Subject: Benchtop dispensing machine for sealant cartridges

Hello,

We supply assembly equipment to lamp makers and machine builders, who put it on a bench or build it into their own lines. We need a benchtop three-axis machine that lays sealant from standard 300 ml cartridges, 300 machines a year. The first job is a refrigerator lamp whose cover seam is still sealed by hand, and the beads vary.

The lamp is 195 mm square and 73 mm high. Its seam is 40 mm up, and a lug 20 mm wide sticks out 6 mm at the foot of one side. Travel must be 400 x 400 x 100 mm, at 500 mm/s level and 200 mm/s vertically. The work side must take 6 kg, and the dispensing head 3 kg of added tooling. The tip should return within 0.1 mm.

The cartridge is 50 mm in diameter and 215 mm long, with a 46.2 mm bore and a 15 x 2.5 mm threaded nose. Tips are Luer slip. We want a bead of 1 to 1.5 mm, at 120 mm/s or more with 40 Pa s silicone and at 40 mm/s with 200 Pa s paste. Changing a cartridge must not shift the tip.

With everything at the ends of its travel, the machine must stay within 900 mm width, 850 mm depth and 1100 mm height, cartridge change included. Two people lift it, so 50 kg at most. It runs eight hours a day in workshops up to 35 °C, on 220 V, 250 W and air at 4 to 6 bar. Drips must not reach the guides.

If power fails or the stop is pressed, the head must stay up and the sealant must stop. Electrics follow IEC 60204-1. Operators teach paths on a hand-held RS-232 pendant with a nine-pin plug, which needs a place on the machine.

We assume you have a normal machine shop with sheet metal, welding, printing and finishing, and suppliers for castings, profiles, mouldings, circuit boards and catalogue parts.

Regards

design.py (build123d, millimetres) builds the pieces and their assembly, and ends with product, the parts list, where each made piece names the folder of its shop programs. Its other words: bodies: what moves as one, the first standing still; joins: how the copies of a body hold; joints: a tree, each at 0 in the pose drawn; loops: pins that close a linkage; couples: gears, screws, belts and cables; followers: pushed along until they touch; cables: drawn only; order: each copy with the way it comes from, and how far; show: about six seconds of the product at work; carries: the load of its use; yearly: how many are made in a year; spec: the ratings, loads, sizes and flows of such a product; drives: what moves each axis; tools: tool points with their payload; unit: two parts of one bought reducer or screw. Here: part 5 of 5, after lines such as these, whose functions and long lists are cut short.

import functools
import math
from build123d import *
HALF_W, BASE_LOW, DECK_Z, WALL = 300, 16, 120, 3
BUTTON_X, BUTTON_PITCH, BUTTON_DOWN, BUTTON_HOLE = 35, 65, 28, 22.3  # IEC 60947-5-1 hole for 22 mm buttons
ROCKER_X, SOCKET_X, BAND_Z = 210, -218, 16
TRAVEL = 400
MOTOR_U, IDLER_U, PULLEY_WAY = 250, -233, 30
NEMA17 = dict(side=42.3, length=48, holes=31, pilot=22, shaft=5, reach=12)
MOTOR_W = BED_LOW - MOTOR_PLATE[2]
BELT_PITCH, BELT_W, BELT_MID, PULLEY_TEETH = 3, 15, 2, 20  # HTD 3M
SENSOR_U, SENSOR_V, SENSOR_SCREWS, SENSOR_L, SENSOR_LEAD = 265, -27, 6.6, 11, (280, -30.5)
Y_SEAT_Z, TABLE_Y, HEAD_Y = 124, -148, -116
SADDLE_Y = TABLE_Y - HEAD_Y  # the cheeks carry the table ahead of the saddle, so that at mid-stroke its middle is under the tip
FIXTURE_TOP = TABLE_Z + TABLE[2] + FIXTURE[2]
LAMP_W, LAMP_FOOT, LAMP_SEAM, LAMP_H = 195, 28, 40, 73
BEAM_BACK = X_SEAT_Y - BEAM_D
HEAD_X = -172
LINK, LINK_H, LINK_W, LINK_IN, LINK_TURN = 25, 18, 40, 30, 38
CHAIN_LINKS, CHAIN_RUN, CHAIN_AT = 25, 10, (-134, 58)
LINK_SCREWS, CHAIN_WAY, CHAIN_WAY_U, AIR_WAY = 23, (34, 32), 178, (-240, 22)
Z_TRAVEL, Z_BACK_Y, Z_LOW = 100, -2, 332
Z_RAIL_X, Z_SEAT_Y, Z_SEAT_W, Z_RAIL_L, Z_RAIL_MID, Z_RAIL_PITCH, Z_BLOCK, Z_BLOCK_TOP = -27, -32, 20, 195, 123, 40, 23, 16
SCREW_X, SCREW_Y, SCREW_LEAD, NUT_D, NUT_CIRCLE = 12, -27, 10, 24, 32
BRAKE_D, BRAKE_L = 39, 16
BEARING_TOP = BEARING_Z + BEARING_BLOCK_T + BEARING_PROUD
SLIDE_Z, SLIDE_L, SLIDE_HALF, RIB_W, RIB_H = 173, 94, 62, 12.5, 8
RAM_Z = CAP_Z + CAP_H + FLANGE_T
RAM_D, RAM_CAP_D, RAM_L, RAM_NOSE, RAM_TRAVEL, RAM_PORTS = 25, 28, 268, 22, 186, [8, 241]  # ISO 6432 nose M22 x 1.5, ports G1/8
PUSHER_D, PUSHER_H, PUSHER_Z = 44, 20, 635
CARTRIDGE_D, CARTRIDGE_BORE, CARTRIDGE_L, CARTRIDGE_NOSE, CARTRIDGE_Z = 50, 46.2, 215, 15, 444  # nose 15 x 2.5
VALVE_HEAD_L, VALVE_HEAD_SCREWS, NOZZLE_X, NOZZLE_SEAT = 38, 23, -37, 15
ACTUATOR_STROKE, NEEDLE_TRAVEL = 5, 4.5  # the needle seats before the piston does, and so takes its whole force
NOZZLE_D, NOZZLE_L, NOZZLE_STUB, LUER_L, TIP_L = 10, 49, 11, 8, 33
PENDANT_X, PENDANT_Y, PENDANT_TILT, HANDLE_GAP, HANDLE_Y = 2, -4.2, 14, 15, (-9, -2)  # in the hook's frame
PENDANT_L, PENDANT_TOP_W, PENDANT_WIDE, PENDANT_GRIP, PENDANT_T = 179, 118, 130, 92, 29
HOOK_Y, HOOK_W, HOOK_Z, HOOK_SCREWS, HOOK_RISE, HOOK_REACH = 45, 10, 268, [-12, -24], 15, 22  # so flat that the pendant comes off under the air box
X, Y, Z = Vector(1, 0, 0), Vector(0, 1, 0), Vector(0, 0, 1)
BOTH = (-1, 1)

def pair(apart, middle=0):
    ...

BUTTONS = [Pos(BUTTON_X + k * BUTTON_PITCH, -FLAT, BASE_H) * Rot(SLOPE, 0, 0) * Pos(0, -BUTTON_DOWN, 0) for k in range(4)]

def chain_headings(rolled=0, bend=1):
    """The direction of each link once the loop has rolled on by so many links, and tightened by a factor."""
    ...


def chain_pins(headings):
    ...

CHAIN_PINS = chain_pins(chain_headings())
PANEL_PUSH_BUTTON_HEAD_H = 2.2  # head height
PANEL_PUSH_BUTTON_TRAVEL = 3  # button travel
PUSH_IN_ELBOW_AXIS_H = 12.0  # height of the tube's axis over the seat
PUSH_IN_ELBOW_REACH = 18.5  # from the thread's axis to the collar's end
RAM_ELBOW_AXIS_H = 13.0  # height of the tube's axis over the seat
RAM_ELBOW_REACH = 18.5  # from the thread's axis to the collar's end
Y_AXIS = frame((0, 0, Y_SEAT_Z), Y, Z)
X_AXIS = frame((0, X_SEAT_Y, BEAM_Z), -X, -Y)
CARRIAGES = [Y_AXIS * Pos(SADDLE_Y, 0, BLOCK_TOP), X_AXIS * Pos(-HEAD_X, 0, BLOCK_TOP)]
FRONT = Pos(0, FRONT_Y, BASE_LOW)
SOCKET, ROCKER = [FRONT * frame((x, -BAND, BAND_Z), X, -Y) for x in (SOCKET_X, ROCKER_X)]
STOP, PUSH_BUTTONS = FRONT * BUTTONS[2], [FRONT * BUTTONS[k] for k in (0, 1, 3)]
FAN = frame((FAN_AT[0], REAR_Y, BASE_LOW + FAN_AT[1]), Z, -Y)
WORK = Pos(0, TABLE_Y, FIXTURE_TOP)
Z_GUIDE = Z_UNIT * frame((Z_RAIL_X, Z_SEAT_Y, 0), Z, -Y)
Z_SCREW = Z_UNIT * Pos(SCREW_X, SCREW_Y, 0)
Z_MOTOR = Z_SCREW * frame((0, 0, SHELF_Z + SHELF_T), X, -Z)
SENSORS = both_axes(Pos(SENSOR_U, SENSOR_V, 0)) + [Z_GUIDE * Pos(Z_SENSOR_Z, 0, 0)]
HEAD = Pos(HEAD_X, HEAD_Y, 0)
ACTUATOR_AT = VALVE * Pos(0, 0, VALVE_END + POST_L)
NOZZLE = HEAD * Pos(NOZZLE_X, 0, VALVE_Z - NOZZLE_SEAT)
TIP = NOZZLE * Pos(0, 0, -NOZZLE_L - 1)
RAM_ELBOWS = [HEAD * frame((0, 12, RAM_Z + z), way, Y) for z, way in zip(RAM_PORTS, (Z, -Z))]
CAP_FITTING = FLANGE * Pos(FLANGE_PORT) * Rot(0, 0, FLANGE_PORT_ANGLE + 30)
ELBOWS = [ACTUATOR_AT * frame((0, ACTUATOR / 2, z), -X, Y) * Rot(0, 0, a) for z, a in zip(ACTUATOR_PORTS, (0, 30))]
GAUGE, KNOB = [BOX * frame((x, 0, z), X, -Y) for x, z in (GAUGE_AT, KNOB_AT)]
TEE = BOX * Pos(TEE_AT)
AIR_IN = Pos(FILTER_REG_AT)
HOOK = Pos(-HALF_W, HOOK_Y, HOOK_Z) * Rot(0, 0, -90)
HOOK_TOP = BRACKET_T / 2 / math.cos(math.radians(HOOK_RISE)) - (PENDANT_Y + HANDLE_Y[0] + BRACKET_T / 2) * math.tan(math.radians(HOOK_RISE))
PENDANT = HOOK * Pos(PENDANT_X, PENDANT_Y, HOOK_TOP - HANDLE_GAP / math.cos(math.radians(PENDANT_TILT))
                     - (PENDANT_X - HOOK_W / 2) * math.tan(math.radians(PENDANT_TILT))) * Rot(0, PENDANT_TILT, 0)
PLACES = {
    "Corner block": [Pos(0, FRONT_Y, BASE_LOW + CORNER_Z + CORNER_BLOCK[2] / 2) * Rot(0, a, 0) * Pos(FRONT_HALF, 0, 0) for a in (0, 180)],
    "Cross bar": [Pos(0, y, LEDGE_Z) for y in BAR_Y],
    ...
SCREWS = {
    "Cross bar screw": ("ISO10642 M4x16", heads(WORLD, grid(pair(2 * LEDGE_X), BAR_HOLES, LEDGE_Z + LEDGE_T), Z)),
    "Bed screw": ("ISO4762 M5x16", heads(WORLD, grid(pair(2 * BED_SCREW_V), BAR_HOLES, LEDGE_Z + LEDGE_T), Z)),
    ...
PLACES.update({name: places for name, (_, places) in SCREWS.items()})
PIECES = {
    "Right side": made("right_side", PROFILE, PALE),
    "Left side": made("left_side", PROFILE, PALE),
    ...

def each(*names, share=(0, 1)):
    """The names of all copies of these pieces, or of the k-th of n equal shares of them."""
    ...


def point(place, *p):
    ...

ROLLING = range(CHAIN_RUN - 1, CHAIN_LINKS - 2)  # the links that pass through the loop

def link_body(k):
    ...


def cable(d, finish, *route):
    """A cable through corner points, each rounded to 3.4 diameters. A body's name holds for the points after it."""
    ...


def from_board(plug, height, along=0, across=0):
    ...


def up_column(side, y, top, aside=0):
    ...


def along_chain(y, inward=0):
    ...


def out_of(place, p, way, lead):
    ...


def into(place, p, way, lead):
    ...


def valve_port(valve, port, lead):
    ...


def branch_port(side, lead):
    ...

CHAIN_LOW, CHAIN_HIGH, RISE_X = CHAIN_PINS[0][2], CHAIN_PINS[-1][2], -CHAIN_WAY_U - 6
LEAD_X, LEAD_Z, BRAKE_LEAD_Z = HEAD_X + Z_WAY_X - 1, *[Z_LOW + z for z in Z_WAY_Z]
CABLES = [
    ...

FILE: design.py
    cable(2.5, "black rubber", *from_board("brake", 90), (70, 44.5, 90), *up_column(1, 44.5, 413, 4.5), (100, 44.5, 409), (RISE_X + 4, 45.5, 418), (RISE_X + 4, 45.5, CHAIN_LOW - 3), *along_chain(45.5, -3),
          (LEAD_X, 45.5, CHAIN_HIGH + 3), (LEAD_X, 14, BRAKE_LEAD_Z), (LEAD_X, -18, BRAKE_LEAD_Z), point(Z_MOTOR, -BRAKE_D / 2 - 1, 0, -NEMA17["length"] - BRAKE_L / 2)),
    cable(3, "grey plastic", *from_board("X home", 72), (-130, 40, 72), *up_column(-1, 40, 412), (-288, 52, 435), (-288, 52, 462), *into(X_AXIS, (*SENSOR_LEAD, 4), -Z, 24), point(SENSORS[1], SENSOR_L, 0, 4)),
    cable(3, "grey plastic", *from_board("Y home", 90), (45, 120, 90), (45, 288, 90), *into(Y_AXIS, (*SENSOR_LEAD, 4), -Z, 24), point(SENSORS[0], SENSOR_L, 0, 4)),
    cable(3, "grey plastic", *from_board("Z home", 72), (80, 40.5, 72), *up_column(1, 40.5, 414), (100, 40.5, 414), (RISE_X, 45.5, 425), (RISE_X, 45.5, CHAIN_LOW), *along_chain(45.5),
          (LEAD_X, 45.5, CHAIN_HIGH), (LEAD_X, 10, LEAD_Z - 2.4), (LEAD_X, -42, LEAD_Z - 2.4), (HEAD_X + Z_RAIL_X, -48, LEAD_Z + 2), point(SENSORS[2], SENSOR_L, 0, 2)),
    *[cable(3, "black rubber", *from_board("valves", 66, 5 * k - 2.5), (-130, y, 66), *up_column(-1, y, 409), (-318, y, 409), (-318, y, 335), *into(PLACES["Solenoid valve"][k], (0, -25, -46), -Y, 14))
      for k, y in enumerate((50, 45))],
    *[cable(1.2, colour, *from_board("fan", 52, x), (50 + x, 100, 40), (-80 + x, 200, 40), *into(FAN, (x / 2, -29, 0.6), -Y, 25)) for colour, x in (("red plastic", -1.25), ("black plastic", 1.25))],
    *[cable(1.6, "white plastic", *from_board(plug, 66, pin + 1.25 * s), (BUTTON_X + k * BUTTON_PITCH + 5.5 * s, -235, 66), *into(FRONT * BUTTONS[k], (5.5 * s, 0, z), -Z, 8))
      for k, (plug, pin, z) in enumerate((("buttons", -5, -36), ("buttons", 0, -36), ("stop", 0, -42), ("buttons", 5, -36))) for s in BOTH],
    cable(4, "grey plastic", *from_board("pendant", 50), (-150, -220, 50), *into(SOCKET, (0, 0, -9), -Z, 70)),
    cable(5, "#d8824a plastic", *out_of(SOCKET, (0, -8, 8), -Y, 21), (SOCKET_X, -200, 3), (-319, -160, 3),
          "pendant", (-319, 106, 3), *into(PENDANT, (0, -PENDANT_T / 2, -PENDANT_L - 27), -Z, 12)),
    # Air at 4 to 6 bar: inlet set, through the beam to a tee. Its branch feeds the needle's valve, its run the panel regulator and the ram's valve.
    # The ram's outward line also feeds the room above the plunger; the throttles at its ports are set to 20 mm/s.
    # Without current the valves spring back: the needle shuts, the cartridge is vented and the ram draws in.
    cable(6, "blue plastic", *out_of(AIR_IN, (0, 34, -24), Y, 24), (290, 132, 385), *into(X_AXIS, (*AIR_WAY, BEAM_BACK + 28), -Z, 56), (100, 37, 473), (-220, 37, 473), (-285, 42, 471.5),
          *into(TEE, (0, 0, 19), Z, 17)),
    cable(6, "blue plastic", *out_of(TEE, (0, 0, -19), -Z, 12), *into(KNOB, (0, 24, -24), Y, 12)),
    cable(4, "blue plastic", *out_of(TEE, (-18, 0, 0), -X, 30), (-382, 45, 338), (-335, 45, 338), *valve_port(0, -1, 20)[::-1]),
    cable(4, "blue plastic", *out_of(KNOB, (-24, 0, -24), -X, 18), (-392, 53, 363), *valve_port(1, -1, 16)[::-1]),
    cable(4, "blue plastic", *out_of(KNOB, (0, 0, -38), -Z, 22), *into(GAUGE, (0, 0, -36), -Z, 24)),
    *[cable(4, "blue plastic", *valve_port(1, 1 - k, 15 + 6 * k), *into(PLACES["Bulkhead"][k], (0, 0, -16), -Z, 20)) for k in range(2)],
    cable(4, "black plastic", *out_of(PLACES["Bulkhead"][0], (0, 0, 10), Z, 12), (-382, 50, 528), (-382, 77, 528), (-348, 77, 487), (-230, 64, CHAIN_LOW), *along_chain(64),
          (-187, 64, CHAIN_HIGH), (-187, 64, 680), "head", (-178, -30, 760), *into(RAM_ELBOWS[0], (RAM_ELBOW_REACH, 0, RAM_ELBOW_AXIS_H), X, 60)),
    cable(4, "white plastic", *out_of(PLACES["Bulkhead"][1], (0, 0, 10), Z, 20), (-378, 50, 562), (-378, 86, 562), (-303, 86, 488), (-230, 68.5, CHAIN_LOW), *along_chain(68.5),
          (-191, 68.5, CHAIN_HIGH), (-191, 68.5, 690), "head", (-180, -20, 790), *branch_port(1, 68)[::-1]),
    cable(4, "white plastic", "head", *branch_port(-1, 60), *into(CAP_FITTING, (0, 0, 13), Z, 60)),
    *[cable(4, "clear", *valve_port(0, k, 22 - 6 * k), (-322, 48 + 4.5 * k, 440), (-322, 48 + 4.5 * k, 472), (-290, 48 + 4.5 * k, 472), (-270, 49 + 6 * k, 474), (-215, 51 + 5 * k, 474), (-190, lane, 472), (-166, lane, CHAIN_LOW), *along_chain(lane),
            (-183 - 12 * k, lane, CHAIN_HIGH), (-183 - 12 * k, lane, 670), "head", (-174 - 10 * k, -20, 748), (-166 - 12 * k, -78, 748), (-166 - 12 * k, -78, 712), (HEAD_X + 24 + 5 * k, -78, 686), (HEAD_X + 24 + 5 * k, -78, 397 + 5 * k),
            (-58 + 22 * k, -78, 397 + 5 * k), (-58 + 22 * k, -78, 461), point(ELBOWS[k], 33, 0, 40), *into(ELBOWS[k], (PUSH_IN_ELBOW_REACH, 0, PUSH_IN_ELBOW_AXIS_H), X, 14.5)) for k, lane in enumerate((55, 59.5))],
]


# ================================================================ order of assembly
def put(names, way=None, travel=60, share=(0, 1), **more):
    return {"put": each(*names.split(", "), share=share), **({"from": list(way), "travel": travel} if way else {}), **more}


def fit(name, share=(0, 1), travel=None):
    """Steps that bring screws, nuts and studs in along their own axes."""
    ways = {}
    for copy in each(name, share=share):
        piece, _, number = copy.rpartition("-")
        ways.setdefault(tuple(round(v, 4) + 0.0 for v in Plane(PLACES[piece][int(number) - 1]).z_dir), []).append(copy)
    travel = travel or (int(SCREWS[piece][0].split("x")[1]) + 12 if piece in SCREWS else 15)
    return [{"put": names, "from": list(way), "travel": travel} for way, names in ways.items()]


def group(name, steps, way, travel):
    return [{"group": name, "steps": steps}, {"put": ["@" + name], "from": list(way), "travel": travel}]


def earth_steps(k):
    return [*fit("Earth stud", (k, 2)), *fit("Earth washer", (k, 2)), *fit("Earth nut", (2 * k, 4)), *fit("Earth tag", (k, 2)), *fit("Earth nut", (2 * k + 1, 4))]


def guide_steps(k):
    axis, own = Plane((Y_AXIS, X_AXIS)[k]), (k, 2)
    return [put("Rail", axis.z_dir, 40, own), *fit("Rail screw", own), put("Rail block", axis.x_dir * (-1, 1)[k], 290, own)]


def drive_steps(k):
    axis, own = Plane((Y_AXIS, X_AXIS)[k]), (k, 2)
    u, w, rings = axis.x_dir, axis.z_dir, "Idler bearing inner, Idler bearing outer"
    return [
        *group("yx"[k] + " motor", [put("Motor plate", share=own), put("Belt motor, Belt motor rotor", -w, 30, own), *fit("Motor screw", own, 60),
                                    put("Pulley", w, 30, own), *fit("Pulley set screw", own)], -w, 110), *fit("Motor plate screw", own),
        put("Tensioner", (-w, -u)[k], 120, own), *fit("Tensioner screw", own), put("Idler pin", w, 45, own),
        *group("yx"[k] + " idler", [put("Idler", share=own), put(rings, -w, 15, (2 * k + 1, 4)), put("Idler spacer", w, 15, own), put(rings, w, 15, (2 * k, 4))], w, 40),
        put("Idler clip", w, 20, own),
        put("Belt", share=own, in_place="wound"),
        put("Sensor grommet", w, 30, own), put("Home sensor", w, 30, (k, 3)), *fit("Sensor screw", (k, 3)),
        *group("yx"[k] + " carriage", [put(("Saddle", "X carriage")[k]), put("Backing jaw", -w, 20, own), put("Toothed jaw", -w, 20, own), *fit("Jaw screw", own),
                                       put("Flag", u, 20, (k, 3)), *fit("Flag screw", (k, 3)), *(fit("Buffer", (0, 2)), [])[k]], w, 50),
        *fit("Block screw", own),
    ]


SLOPE_OUT = Plane(STOP).z_dir
HOOK_WAY = Vector(-math.cos(math.radians(HOOK_RISE)), 0, math.sin(math.radians(HOOK_RISE)))
PENDANT_PARTS = "Pendant back, Pendant front, Pendant screen, Wide key, White key, Dark key, Blue key, Orange key, Pendant plug"
ELBOW_PARTS = "Elbow stud, Elbow body, Elbow collar"
RAM_ELBOW_PARTS = "Ram elbow stud, Ram elbow body, Ram elbow collar, Ram throttle"
# Set screws, idler pins, posts, the ball screw's lock nut and the screws of all moving pieces are set with medium threadlocker.
# Seats and shoulders are masked against the coat. The leading rail is pressed against its shoulder; the second is run in by the carriage, then tightened.
# The carriage is lowered over the belt with the wedge slack, and the wedge is then drawn up. Each belt is drawn to 32 N a run, enough for the rated 60 N:
# 64 N at 21 mm are 1.3 N m on a motor shaft that bears 1.5. The ball nut is tightened with the slide up, the Z foot with it down.
# The bridge is squared to the Y rail with a dial gauge before its screws are tightened.
# Needle, nut and coupling are locked on the actuator's rod on the bench, to the length at which the needle seats 0.5 mm before the piston.
# Front and rear panel go on last: through them the gantry's leads are plugged in, and fuse and drivers are reached. The sensors' leads are threaded
# before their contacts are latched into the plugs.
# To change the cartridge, the cap is undone and the ram lifted aside on its tubes; the cartridge is unscrewed by its rim and drawn out upward.
ORDER = [
    put("Right side"), put("Cross bar", -X, 30), put("Left side", -X, 30), *fit("Cross bar screw"), put("Corner block", -Y, 30), *fit("Corner screw"), *fit("Side grommet"),
    put("Y bed", Z), *fit("Bed screw"), *guide_steps(0), *drive_steps(0),
    *[step for k in range(2) for step in group(f"deck {k + 1}", [put("Deck", share=(k, 2)), put("Deck stud", Z, 20, (k, 2))], Z, 12)], *fit("Deck washer"), *fit("Deck nut"),
    put("Cheek", Z), *fit("Cheek screw"), put("Y cover", Z),
    put("Y end plate-1", -Y, 30), put("Y end plate-2", Y, 30), *fit("Y end screw"), *fit("Y cover screw"),
    put("Column spacer", Z, 20), put("Column grommet", Z, 25), put("Column", Z), *fit("Column foot screw", travel=125),
    *group("floor", [put("Floor"), put("Board standoff", -Z, 15), *fit("Floor nut"), put("Power supply, Terminal cover", Z), *fit("Supply screw"), put("Driver, Driver plug", Z),
                     put("Mains filter", Z), *fit("Driver screw"), *fit("Filter screw"), put("Mains clip", Z), *fit("Clip screw"),
                     put("Controller board", Z), *fit("Board screw"), *earth_steps(0)], -Z, 60),
    *fit("Floor screw"), put("Foot", -Z, 20),
    *group("beam", [put("Beam"), *fit("Beam grommet"), *guide_steps(1)], Z, 40),
    *[put("Column top screw", share=(k, 2), path=[[0, 0, 17], [s * 40, 0, 0]]) for k, s in enumerate(BOTH)],
    *drive_steps(1), *[step for k in range(2) for step in group(f"cover block {k + 1}", [put("Cover block", share=(k, 2)), *fit(f"Buffer-{k + 5}")], -Y, 60)],
    *fit("Cover block screw"),
    put("Motor hatch", Y), *fit("Hatch screw"), put("Hose grommet", Y, 15),
    *group("z unit", [
        put("Z housing"), put("Z grommet", Y, 15), put("Z rail", -Y), *fit("Z rail screw"), put("Z rail block", Z, 170), put("Home sensor-3", -Y), *fit("Sensor screw", (2, 3)),
        *group("ball screw", [put("Ball screw, Ball nut"), put("Nut bracket", Z, 90), *fit("Ball nut screw"),
                              *group("bearing block", [put("Bearing block"), *fit("Buffer-8"), *[put("Fixed bearing inner, Fixed bearing outer", Z, 30, (k, 2)) for k in range(2)],
                                                       put("Retainer", Z), *fit("Retainer screw")], Z, 60),
                              put("Lower bearing inner, Lower bearing outer", -Z, 20), put("Lock nut", Z, 30)], -Y, 70),
        *fit("Bearing block screw"),
        *group("z motor", [put("Motor shelf"), *group("braked motor", [put("Z motor, Z motor rotor, Z brake"), put("Shaft coupling", -Z, 30), *fit("Coupling set screw-2")], Z, 40),
                           *fit("Z motor screw")], Z, 100), *fit("Shelf screw"), *fit("Coupling set screw-1"),
        *group("z foot", [put("Z foot"), *fit("Buffer-7")], -Z, 30), put("Z cap", Z), *fit("Z end screw")], -Y, 60),
    *fit("Z housing screw", travel=60),
    *group("z slide", [put("Z slide"), put("Flag-3", Z), *fit("Flag screw", (2, 3))], -Y, 50), *fit("Z block screw"), *fit("Nut bracket screw"),
    put("Z cover", -Y), *fit("Z cover screw"),
    put("Beam cover", X, 2 * HALF_W), *fit("Beam cover screw"), put("Beam end-1", -X), put("Beam end-2", X), *fit("Beam end screw"),
    put("Chain foot", Z), *fit("Chain screw"), put("Chain bracket", Y), *fit("Chain bracket screw"),
    *[put(link, in_place="opened") for link in each("Chain link", "Chain head")],  # the links' side plates spring over each other's pins
    *fit("Chain head screw"), *fit("Chain nut"),
    put("Air box", -X), *fit("Air box screw"), *fit("Way grommet"), put("Bulkhead, Bulkhead collar", Z), put("Bulkhead nut", path=[[0, 0, -17], [0, -70, 0]]),
    put("Solenoid valve", -Y, 110), *fit("Solenoid screw"), put("Air tee", -Y, 70),
    *group("lid", [put("Air box lid"), *fit("Lid nut"), put("Gauge, Gauge dial, Gauge hand, Gauge glass", -Y), put("Gauge nut", Y), put("Regulator, Regulator knob", Y),
                   put("Regulator ring", -Y)], -X, 110), *fit("Lid screw"),
    put("Inlet bracket", X), *fit("Inlet bracket screw"),
    put("Inlet regulator, Inlet bonnet, Inlet knob, Inlet bowl, Inlet gauge, Inlet gauge dial, Inlet slide valve, Inlet coupler", -Z), put("Inlet ring", Z),
    *group("head", [  # the rings that are "opened" are stretched into their grooves
        put("Holder tube"), *fit("Head dowel-3"), put("Holder spacer", Y), put("Back plate", Y), *fit("Holder screw"),
        *group("valve", [put("Valve body"), *fit("Head dowel-1"), *fit("Head dowel-2"), *group("seat", [put("Valve seat"), put("Seat O-ring", in_place="opened")], -X, 20),
                         *fit("Face O-ring-2"), put("Face O-ring-1", -X),
                         put("Valve head", -X), *fit("Valve head screw"), *group("nozzle", [put("Nozzle"), put("Nozzle O-ring", in_place="opened")], -Z, 30), put("Tip", -Z),
                         put("Stem O-ring", X), put("Needle guide", X), put("Gland", X), put("Valve post", X),
                         *group("needle", [put("Needle"), put("Needle nut", X), put("Needle coupling", X), put("Actuator, Actuator rod", X)], X, 130),
                         *fit("Actuator screw"), *[put(ELBOW_PARTS, Z, 20, (k, 2)) for k in range(2)],
                         *group("collar", [put("Outlet collar"), put("Union nut", -Z, 70)], Z, 30), *fit("Valve screw"), put("Cartridge O-ring", Z)], -Z, 40)], -Y, 60),
    *fit("Head screw"), put("Cartridge, Cartridge plunger", Z, 230),
    *group("ram", [put("Ram flange"), put("Holder cap", -Z), put("Cap circlip", -Z), put("Rim gasket", in_place="opened"), put("Nose O-ring", Z), put("Ram cylinder, Ram rod", Z),
                   put("Pusher nut", -Z), put("Pusher", -Z), put("Cap fitting, Cap fitting collar", Z, 20), *[put(RAM_ELBOW_PARTS, Y, 20, (k, 2)) for k in range(2)],
                   put("Ram branch", -Z, 25)], Z, 50),
    *group("front", [put("Front"), put("Button body, Button", SLOPE_OUT), put("Start ring", SLOPE_OUT), put("Button nut", -SLOPE_OUT, 36), put("Stop disc", SLOPE_OUT),
                     put("Stop switch, Stop mushroom", SLOPE_OUT), put("Stop nut", -SLOPE_OUT, 42), put("Rocker switch, Rocker", -Y), put("Pendant socket", -Y),
                     *fit("Socket screw"), *fit("Socket nut")], -Y, 80),
    put("Right trim", X), put("Left trim", -X), *fit("Trim screw"), *fit("Front foot screw"),
    *group("rear panel", [put("Rear panel"), put("Mains inlet", Y), put("Fan, Fan rotor", -Y), *fit("Fan screw"),
                          *[put("Fan nut", share=(k, 2), path=[[0, -8, 0], [0, 0, 16 * s]]) for k, s in enumerate(BOTH)], *earth_steps(1)], Y, 60), *fit("Rear screw"),
    *group("table", [put("Table"), put("Table dowel", Z, 20)], Z, 30), *fit("Table screw"),
    *group("fixture", [put("Fixture"), put("End locator, Side locator", Z), *fit("Locator screw")], Z, 30), *fit("Fixture screw"),
    put("Lamp housing", Z, 30), put("Lamp cover", Z, 30),
    put("Pendant hook", -X), *fit("Hook screw"), put(PENDANT_PARTS, HOOK_WAY, 30), put("Front plug", -Y),
]


# ================================================================ one working cycle
# Air on the plunger and the ram's 188 N give 6.9 bar in the cartridge at 6 bar. With the regulator at 3.5 bar, 0.2 ml/s of self-levelling silicone (40 Pa s)
# pass seat, nozzle and tip: a bead of 1.3 mm at this speed, 0.9 ml a lamp. Non-slump paste (200 Pa s) takes 6 bar and 50 mm/s.
BEAD_SPEED, RAM_FEED = 150, 0.55


def chain_pose(x):
    """The angle of each of the chain's hinges when the carriage has moved by x."""
    def miss(rolled, bend):
        return Vector(chain_pins(chain_headings(rolled, bend))[ROLLING.stop]) - CHAIN_PINS[ROLLING.stop] - X * x
    rolled, bend, rest, nudge = x / (2 * LINK), 1, chain_headings(), 1e-4
    for _ in range(8):
        off = miss(rolled, bend)
        by_roll, by_bend = (miss(rolled + nudge, bend) - off) / nudge, (miss(rolled, bend + nudge) - off) / nudge
        rolled -= off.cross(by_bend).Y / by_roll.cross(by_bend).Y
        bend -= by_roll.cross(off).Y / by_roll.cross(by_bend).Y
    now = chain_headings(rolled, bend)
    return {f"chain {k}": round(now[k] - now[k - 1] - rest[k] + rest[k - 1], 4) for k in ROLLING}


def stroke(start, end, speed):
    """A straight move of X and Y, in steps of half a link."""
    count = max(1, math.ceil(abs(end[0] - start[0]) / (LINK / 2)))
    spots = [[a + (b - a) * (k + 1) / count for a, b in zip(start, end)] for k in range(count)]
    return [{"move": {"x": x, "y": y, **chain_pose(x)}, "seconds": math.dist(start, end) / count / speed, "steady": True} for x, y in spots]


def cycle():
    """Out to the lamp, down, a bead right round the cover's seam, up and back."""
    x, y, reach, radius = -HEAD_X - NOZZLE_X, HEAD_Y - TABLE_Y, LAMP_W / 2 - 26, 24.5
    seam = [(x + sx * reach + radius * math.cos(math.radians(a)), y + sy * reach + radius * math.sin(math.radians(a)))
            for sx, sy, first in ((-1, -1, 180), (1, -1, 270), (1, 1, 0), (-1, 1, 90)) for a in (first, first + 45, first + 90)]
    bead = [step for a, b in zip(seam, seam[1:] + seam[:1]) for step in stroke(a, b, BEAD_SPEED)]
    for k, step in enumerate(bead):
        step["move"]["ram"] = RAM_FEED * (k + 1) / len(bead)
    down = FIXTURE_TOP + LAMP_SEAM + 1.5 - point(TIP, 0, 0, -TIP_L).Z
    return [*stroke((0, 0), seam[0], 400), {"move": {"z": down}, "seconds": 0.7}, {"move": {"needle": NEEDLE_TRAVEL}, "seconds": 0.15}, *bead,
            {"move": {"needle": 0}, "seconds": 0.15}, {"move": {"z": 0}, "seconds": 0.7}, *stroke(seam[0], (0, 0), 400)]


def joint(name, kind, on, moves, at, axis, **more):
    return {"name": name, "type": kind, "on": on, "moves": moves, "at": list(at), "axis": list(axis), **more}


BUTTON_NAMES = ("manual", "reset", "start")
RIDERS = ("Rail block", "Block screw", "Toothed jaw", "Backing jaw", "Jaw screw")
BENDS = [b - a for a, b in zip([0] + chain_headings(), chain_headings())]
product = {
    "name": "Benchtop three-axis cartridge dispensing robot",
    "yearly": 300,
    "pieces": PIECES,
    "bodies": {
        "frame": ["Right side-1"],
        "table": each("Saddle", "Cheek", "Cheek screw", "Table", "Table screw", "Table dowel", "Fixture", "Fixture screw", "End locator", "Side locator", "Locator screw",
                      "Lamp housing", "Lamp cover") + each(*RIDERS, "Buffer", share=(0, 2)) + each("Flag", "Flag screw", share=(0, 3)),
        "carriage": each("X carriage", "Z housing", "Z housing screw", "Z grommet", "Z cover", "Z cover screw", "Z foot", "Z cap", "Z end screw", "Z rail", "Z rail screw", "Bearing block",
                         "Bearing block screw", "Retainer", "Retainer screw", "Fixed bearing outer", "Lower bearing outer", "Motor shelf", "Shelf screw", "Z motor", "Z motor screw",
                         "Z brake", "Buffer-7", "Buffer-8", "Home sensor-3", "Chain bracket", "Chain bracket screw", "Chain head", "Chain head screw", "Chain nut",
                         f"Chain link-{CHAIN_LINKS - 2}")
        + each(*RIDERS, share=(1, 2)) + each("Flag", "Flag screw", share=(1, 3)) + each("Sensor screw", share=(2, 3)),
        "head": each("Z slide", "Z rail block", "Z block screw", "Nut bracket", "Nut bracket screw", "Ball nut", "Ball nut screw", "Back plate", "Head screw",
                     "Holder spacer", "Holder screw", "Holder tube", "Holder cap", "Union nut", "Ram flange", "Ram cylinder", "Cartridge", "Outlet collar",
                     "Cap circlip", "Rim gasket", "Nose O-ring", "Cap fitting", "Cap fitting collar", "Ram branch", "Head dowel", "Valve screw",
                     "Valve body", "Valve head", "Valve head screw", "Valve seat", "Needle guide", "Gland", "Valve post", "Actuator", "Actuator screw", "Nozzle", "Tip",
                     "Face O-ring", "Seat O-ring", "Stem O-ring", "Nozzle O-ring", "Cartridge O-ring", *RAM_ELBOW_PARTS.split(", "),
                     *ELBOW_PARTS.split(", ")) + each("Flag", "Flag screw", share=(2, 3)),
        "ram": each("Ram rod", "Pusher", "Pusher nut"),
        "plunger": each("Cartridge plunger"),
        "needle": each("Actuator rod", "Needle coupling", "Needle nut", "Needle"),
        "z screw": each("Ball screw", "Lock nut", "Fixed bearing inner", "Lower bearing inner", "Shaft coupling", "Coupling set screw", "Z motor rotor"),
        **{f"{a} pulley": each("Belt motor rotor", "Pulley", "Pulley set screw", share=(k, 2)) for k, a in enumerate("yx")},
        **{f"{a} idler": each("Idler", "Idler bearing outer", share=(k, 2)) for k, a in enumerate("yx")},
        **{f"link {k}": [f"Chain link-{k}"] for k in ROLLING},
        **{f"{name} button": [copy] for name, copy in zip(BUTTON_NAMES, each("Button"))},
        "pendant": each(*PENDANT_PARTS.split(", ")),
    },
    "joins": [
        *[[stud, f"Deck-{k + 1}", "press"] for k in range(2) for stud in each("Deck stud", share=(k, 2))],
        *[[post, "Floor-1", "press"] for post in each("Board standoff", "Floor nut")],
        *[[nut, "Air box lid-1", "press"] for nut in each("Lid nut")],
        *[[dowel, "Table-1", "press"] for dowel in each("Table dowel")],
        *[[ring, f"Idler-{k + 1}", "press"] for k in range(2) for ring in each("Idler bearing outer", share=(k, 2))],
        *[[dowel, seat, "press"] for dowel, seat in zip(each("Head dowel"), ("Valve body-1", "Valve body-1", "Holder tube-1"))],
        *[[grommet, "Z housing-1", "press"] for grommet in each("Z grommet")], ["Lower bearing inner-1", "Ball screw-1", "press"],
        ["Ram branch-1", "Ram elbow body-2", "press"],  # pushed in, and held by the fitting's claws
        ["Rocker switch-1", "Front-1", "snap"], ["Mains inlet-1", "Rear panel-1", "snap"],
        ["Front plug-1", "Pendant socket-1", "press"],  # pushed on, and held by its contacts
        ["Tip-1", "Nozzle-1", "press"],  # a self-holding Luer cone
        *[[body, stud, "crimp"] for body, stud in zip(each("Elbow body", "Ram elbow body"), each("Elbow stud", "Ram elbow stud"))],
        *[[throttle, body, "crimp"] for throttle, body in zip(each("Ram throttle"), each("Ram elbow body"))],
        ["Regulator knob-1", "Regulator-1", "press"], ["Inlet knob-1", "Inlet bonnet-1", "press"], ["Start ring-1", "Button body-3", "glue"],
        ["Gauge dial-1", "Gauge-1", "glue"], ["Gauge hand-1", "Gauge-1", "press"], ["Gauge glass-1", "Gauge-1", "crimp"], ["Inlet gauge dial-1", "Inlet gauge-1", "glue"],
        ["Lamp housing-1", "Fixture-1", "rests"], ["Lamp cover-1", "Lamp housing-1", "rests"],
    ],
    "joints": [
        joint("y", "slide", "frame", "table", CARRIAGES[0].position, Y, range=pair(TRAVEL, -SADDLE_Y)),
        joint("x", "slide", "frame", "carriage", CARRIAGES[1].position, X, range=pair(TRAVEL, -HEAD_X)),
        joint("z", "slide", "carriage", "head", point(Z_GUIDE, SLIDE_Z, 0, Z_BLOCK_TOP), Z, range=[-Z_TRAVEL, 0]),
        joint("ram", "slide", "head", "ram", point(HEAD, 0, 0, RAM_Z), -Z, range=[0, RAM_TRAVEL]),  # the empty cartridge ends the cylinder's 200 mm stroke
        joint("plunger", "slide", "head", "plunger", point(HEAD, 0, 0, PUSHER_Z), -Z, range=[0, RAM_TRAVEL]),
        joint("needle", "slide", "head", "needle", ACTUATOR_AT.position, X, range=[0, NEEDLE_TRAVEL]),
        joint("z screw", "hinge", "carriage", "z screw", point(Z_SCREW, 0, 0, BEARING_TOP - 7), Z),
        *[joint(f"{a} {wheel}", "hinge", "frame", f"{a} {wheel}", point(axis, u, 0, w), Plane(axis).z_dir)
          for a, axis in (("y", Y_AXIS), ("x", X_AXIS)) for wheel, u, w in (("pulley", MOTOR_U, MOTOR_W), ("idler", IDLER_U, BELT_MID))],
        *[joint(f"chain {k}", "hinge", link_body(k - 1), link_body(k), CHAIN_PINS[k], -Y, range=[-BENDS[k], LINK_TURN - BENDS[k]], limp=True) for k in ROLLING],
        *[joint(f"{name} button", "slide", "frame", f"{name} button", point(at, 0, 0, PANEL_PUSH_BUTTON_HEAD_H), -SLOPE_OUT, range=[0, PANEL_PUSH_BUTTON_TRAVEL])
          for name, at in zip(BUTTON_NAMES, PUSH_BUTTONS)],
        # Hung outside the left column, the pendant leaves X its whole travel.
        joint("pendant", "slide", "frame", "pendant", point(HOOK, HOOK_W / 2, PENDANT_Y + HANDLE_Y[0], HOOK_TOP), HOOK_WAY, range=[0, 30], loose=True),
    ],
    "loops": [{"between": [link_body(ROLLING[-1]), "carriage"], "at": CHAIN_PINS[ROLLING.stop], "axis": [0, 1, 0]}],
    "followers": [{"joint": "plunger", "between": ["Cartridge plunger-1", "Pusher-1"], "toward": -1}],  # the sealant holds it against the pusher

    "couples": [
        *[{"follows": f"{a} pulley", "drive": a, "ratio": s * 360 / (PULLEY_TEETH * BELT_PITCH), "between": [f"Pulley-{k}", f"Toothed jaw-{k}"], "belt": f"Belt-{k}"}
          for a, k, s in (("y", 1, -1), ("x", 2, 1))],
        *[{"follows": f"{a} idler", "drive": f"{a} pulley", "between": [f"Idler-{k}", f"Pulley-{k}"], "belt": f"Belt-{k}"} for a, k in (("y", 1), ("x", 2))],
        {"follows": "z screw", "drive": "z", "ratio": -360 / SCREW_LEAD, "between": ["Ball screw-1", "Ball nut-1"], "unit": True},
    ],
    "drives": [
        {"joint": "y", "by": ["Belt motor-1", "Belt motor rotor-1"], "rated": 60, "peak": 125, "speed": 500},
        {"joint": "x", "by": ["Belt motor-2", "Belt motor rotor-2"], "rated": 60, "peak": 125, "speed": 500},
        {"joint": "z", "by": ["Z motor-1", "Z motor rotor-1"], "rated": 100, "peak": 300, "speed": 200, "brake": True},
        {"joint": "ram", "by": ["Ram cylinder-1", "Ram rod-1"], "rated": 130, "peak": 188, "speed": 20},
        {"joint": "needle", "by": ["Actuator-1", "Actuator rod-1"], "rated": 45, "peak": 90, "speed": 50},
    ],
    "tools": [{"on": "Tip-1", "at": list(point(TIP, 0, 0, -TIP_L)), "payload_kg": 3}, {"on": "Fixture-1", "at": list(WORK.position), "payload_kg": 6}],
    "cables": CABLES,
    "order": ORDER,
    "show": cycle(),
    "carries": [{"on": ["Fixture-1"], "newtons": 60}],
    "spec": {
        "grams": 42500,
        "volts": 220, "watts": 250,
        "flows": [{"of": "silicone sealant", "bar": 7, "in": list(point(HEAD, 0, 0, CARTRIDGE_Z - 10)), "out": list(point(NOZZLE, 0, 0, -NOZZLE_L)),
                   "open": {"needle": NEEDLE_TRAVEL}, "shut": {"needle": 0}, "bore": 2}],
    },
}
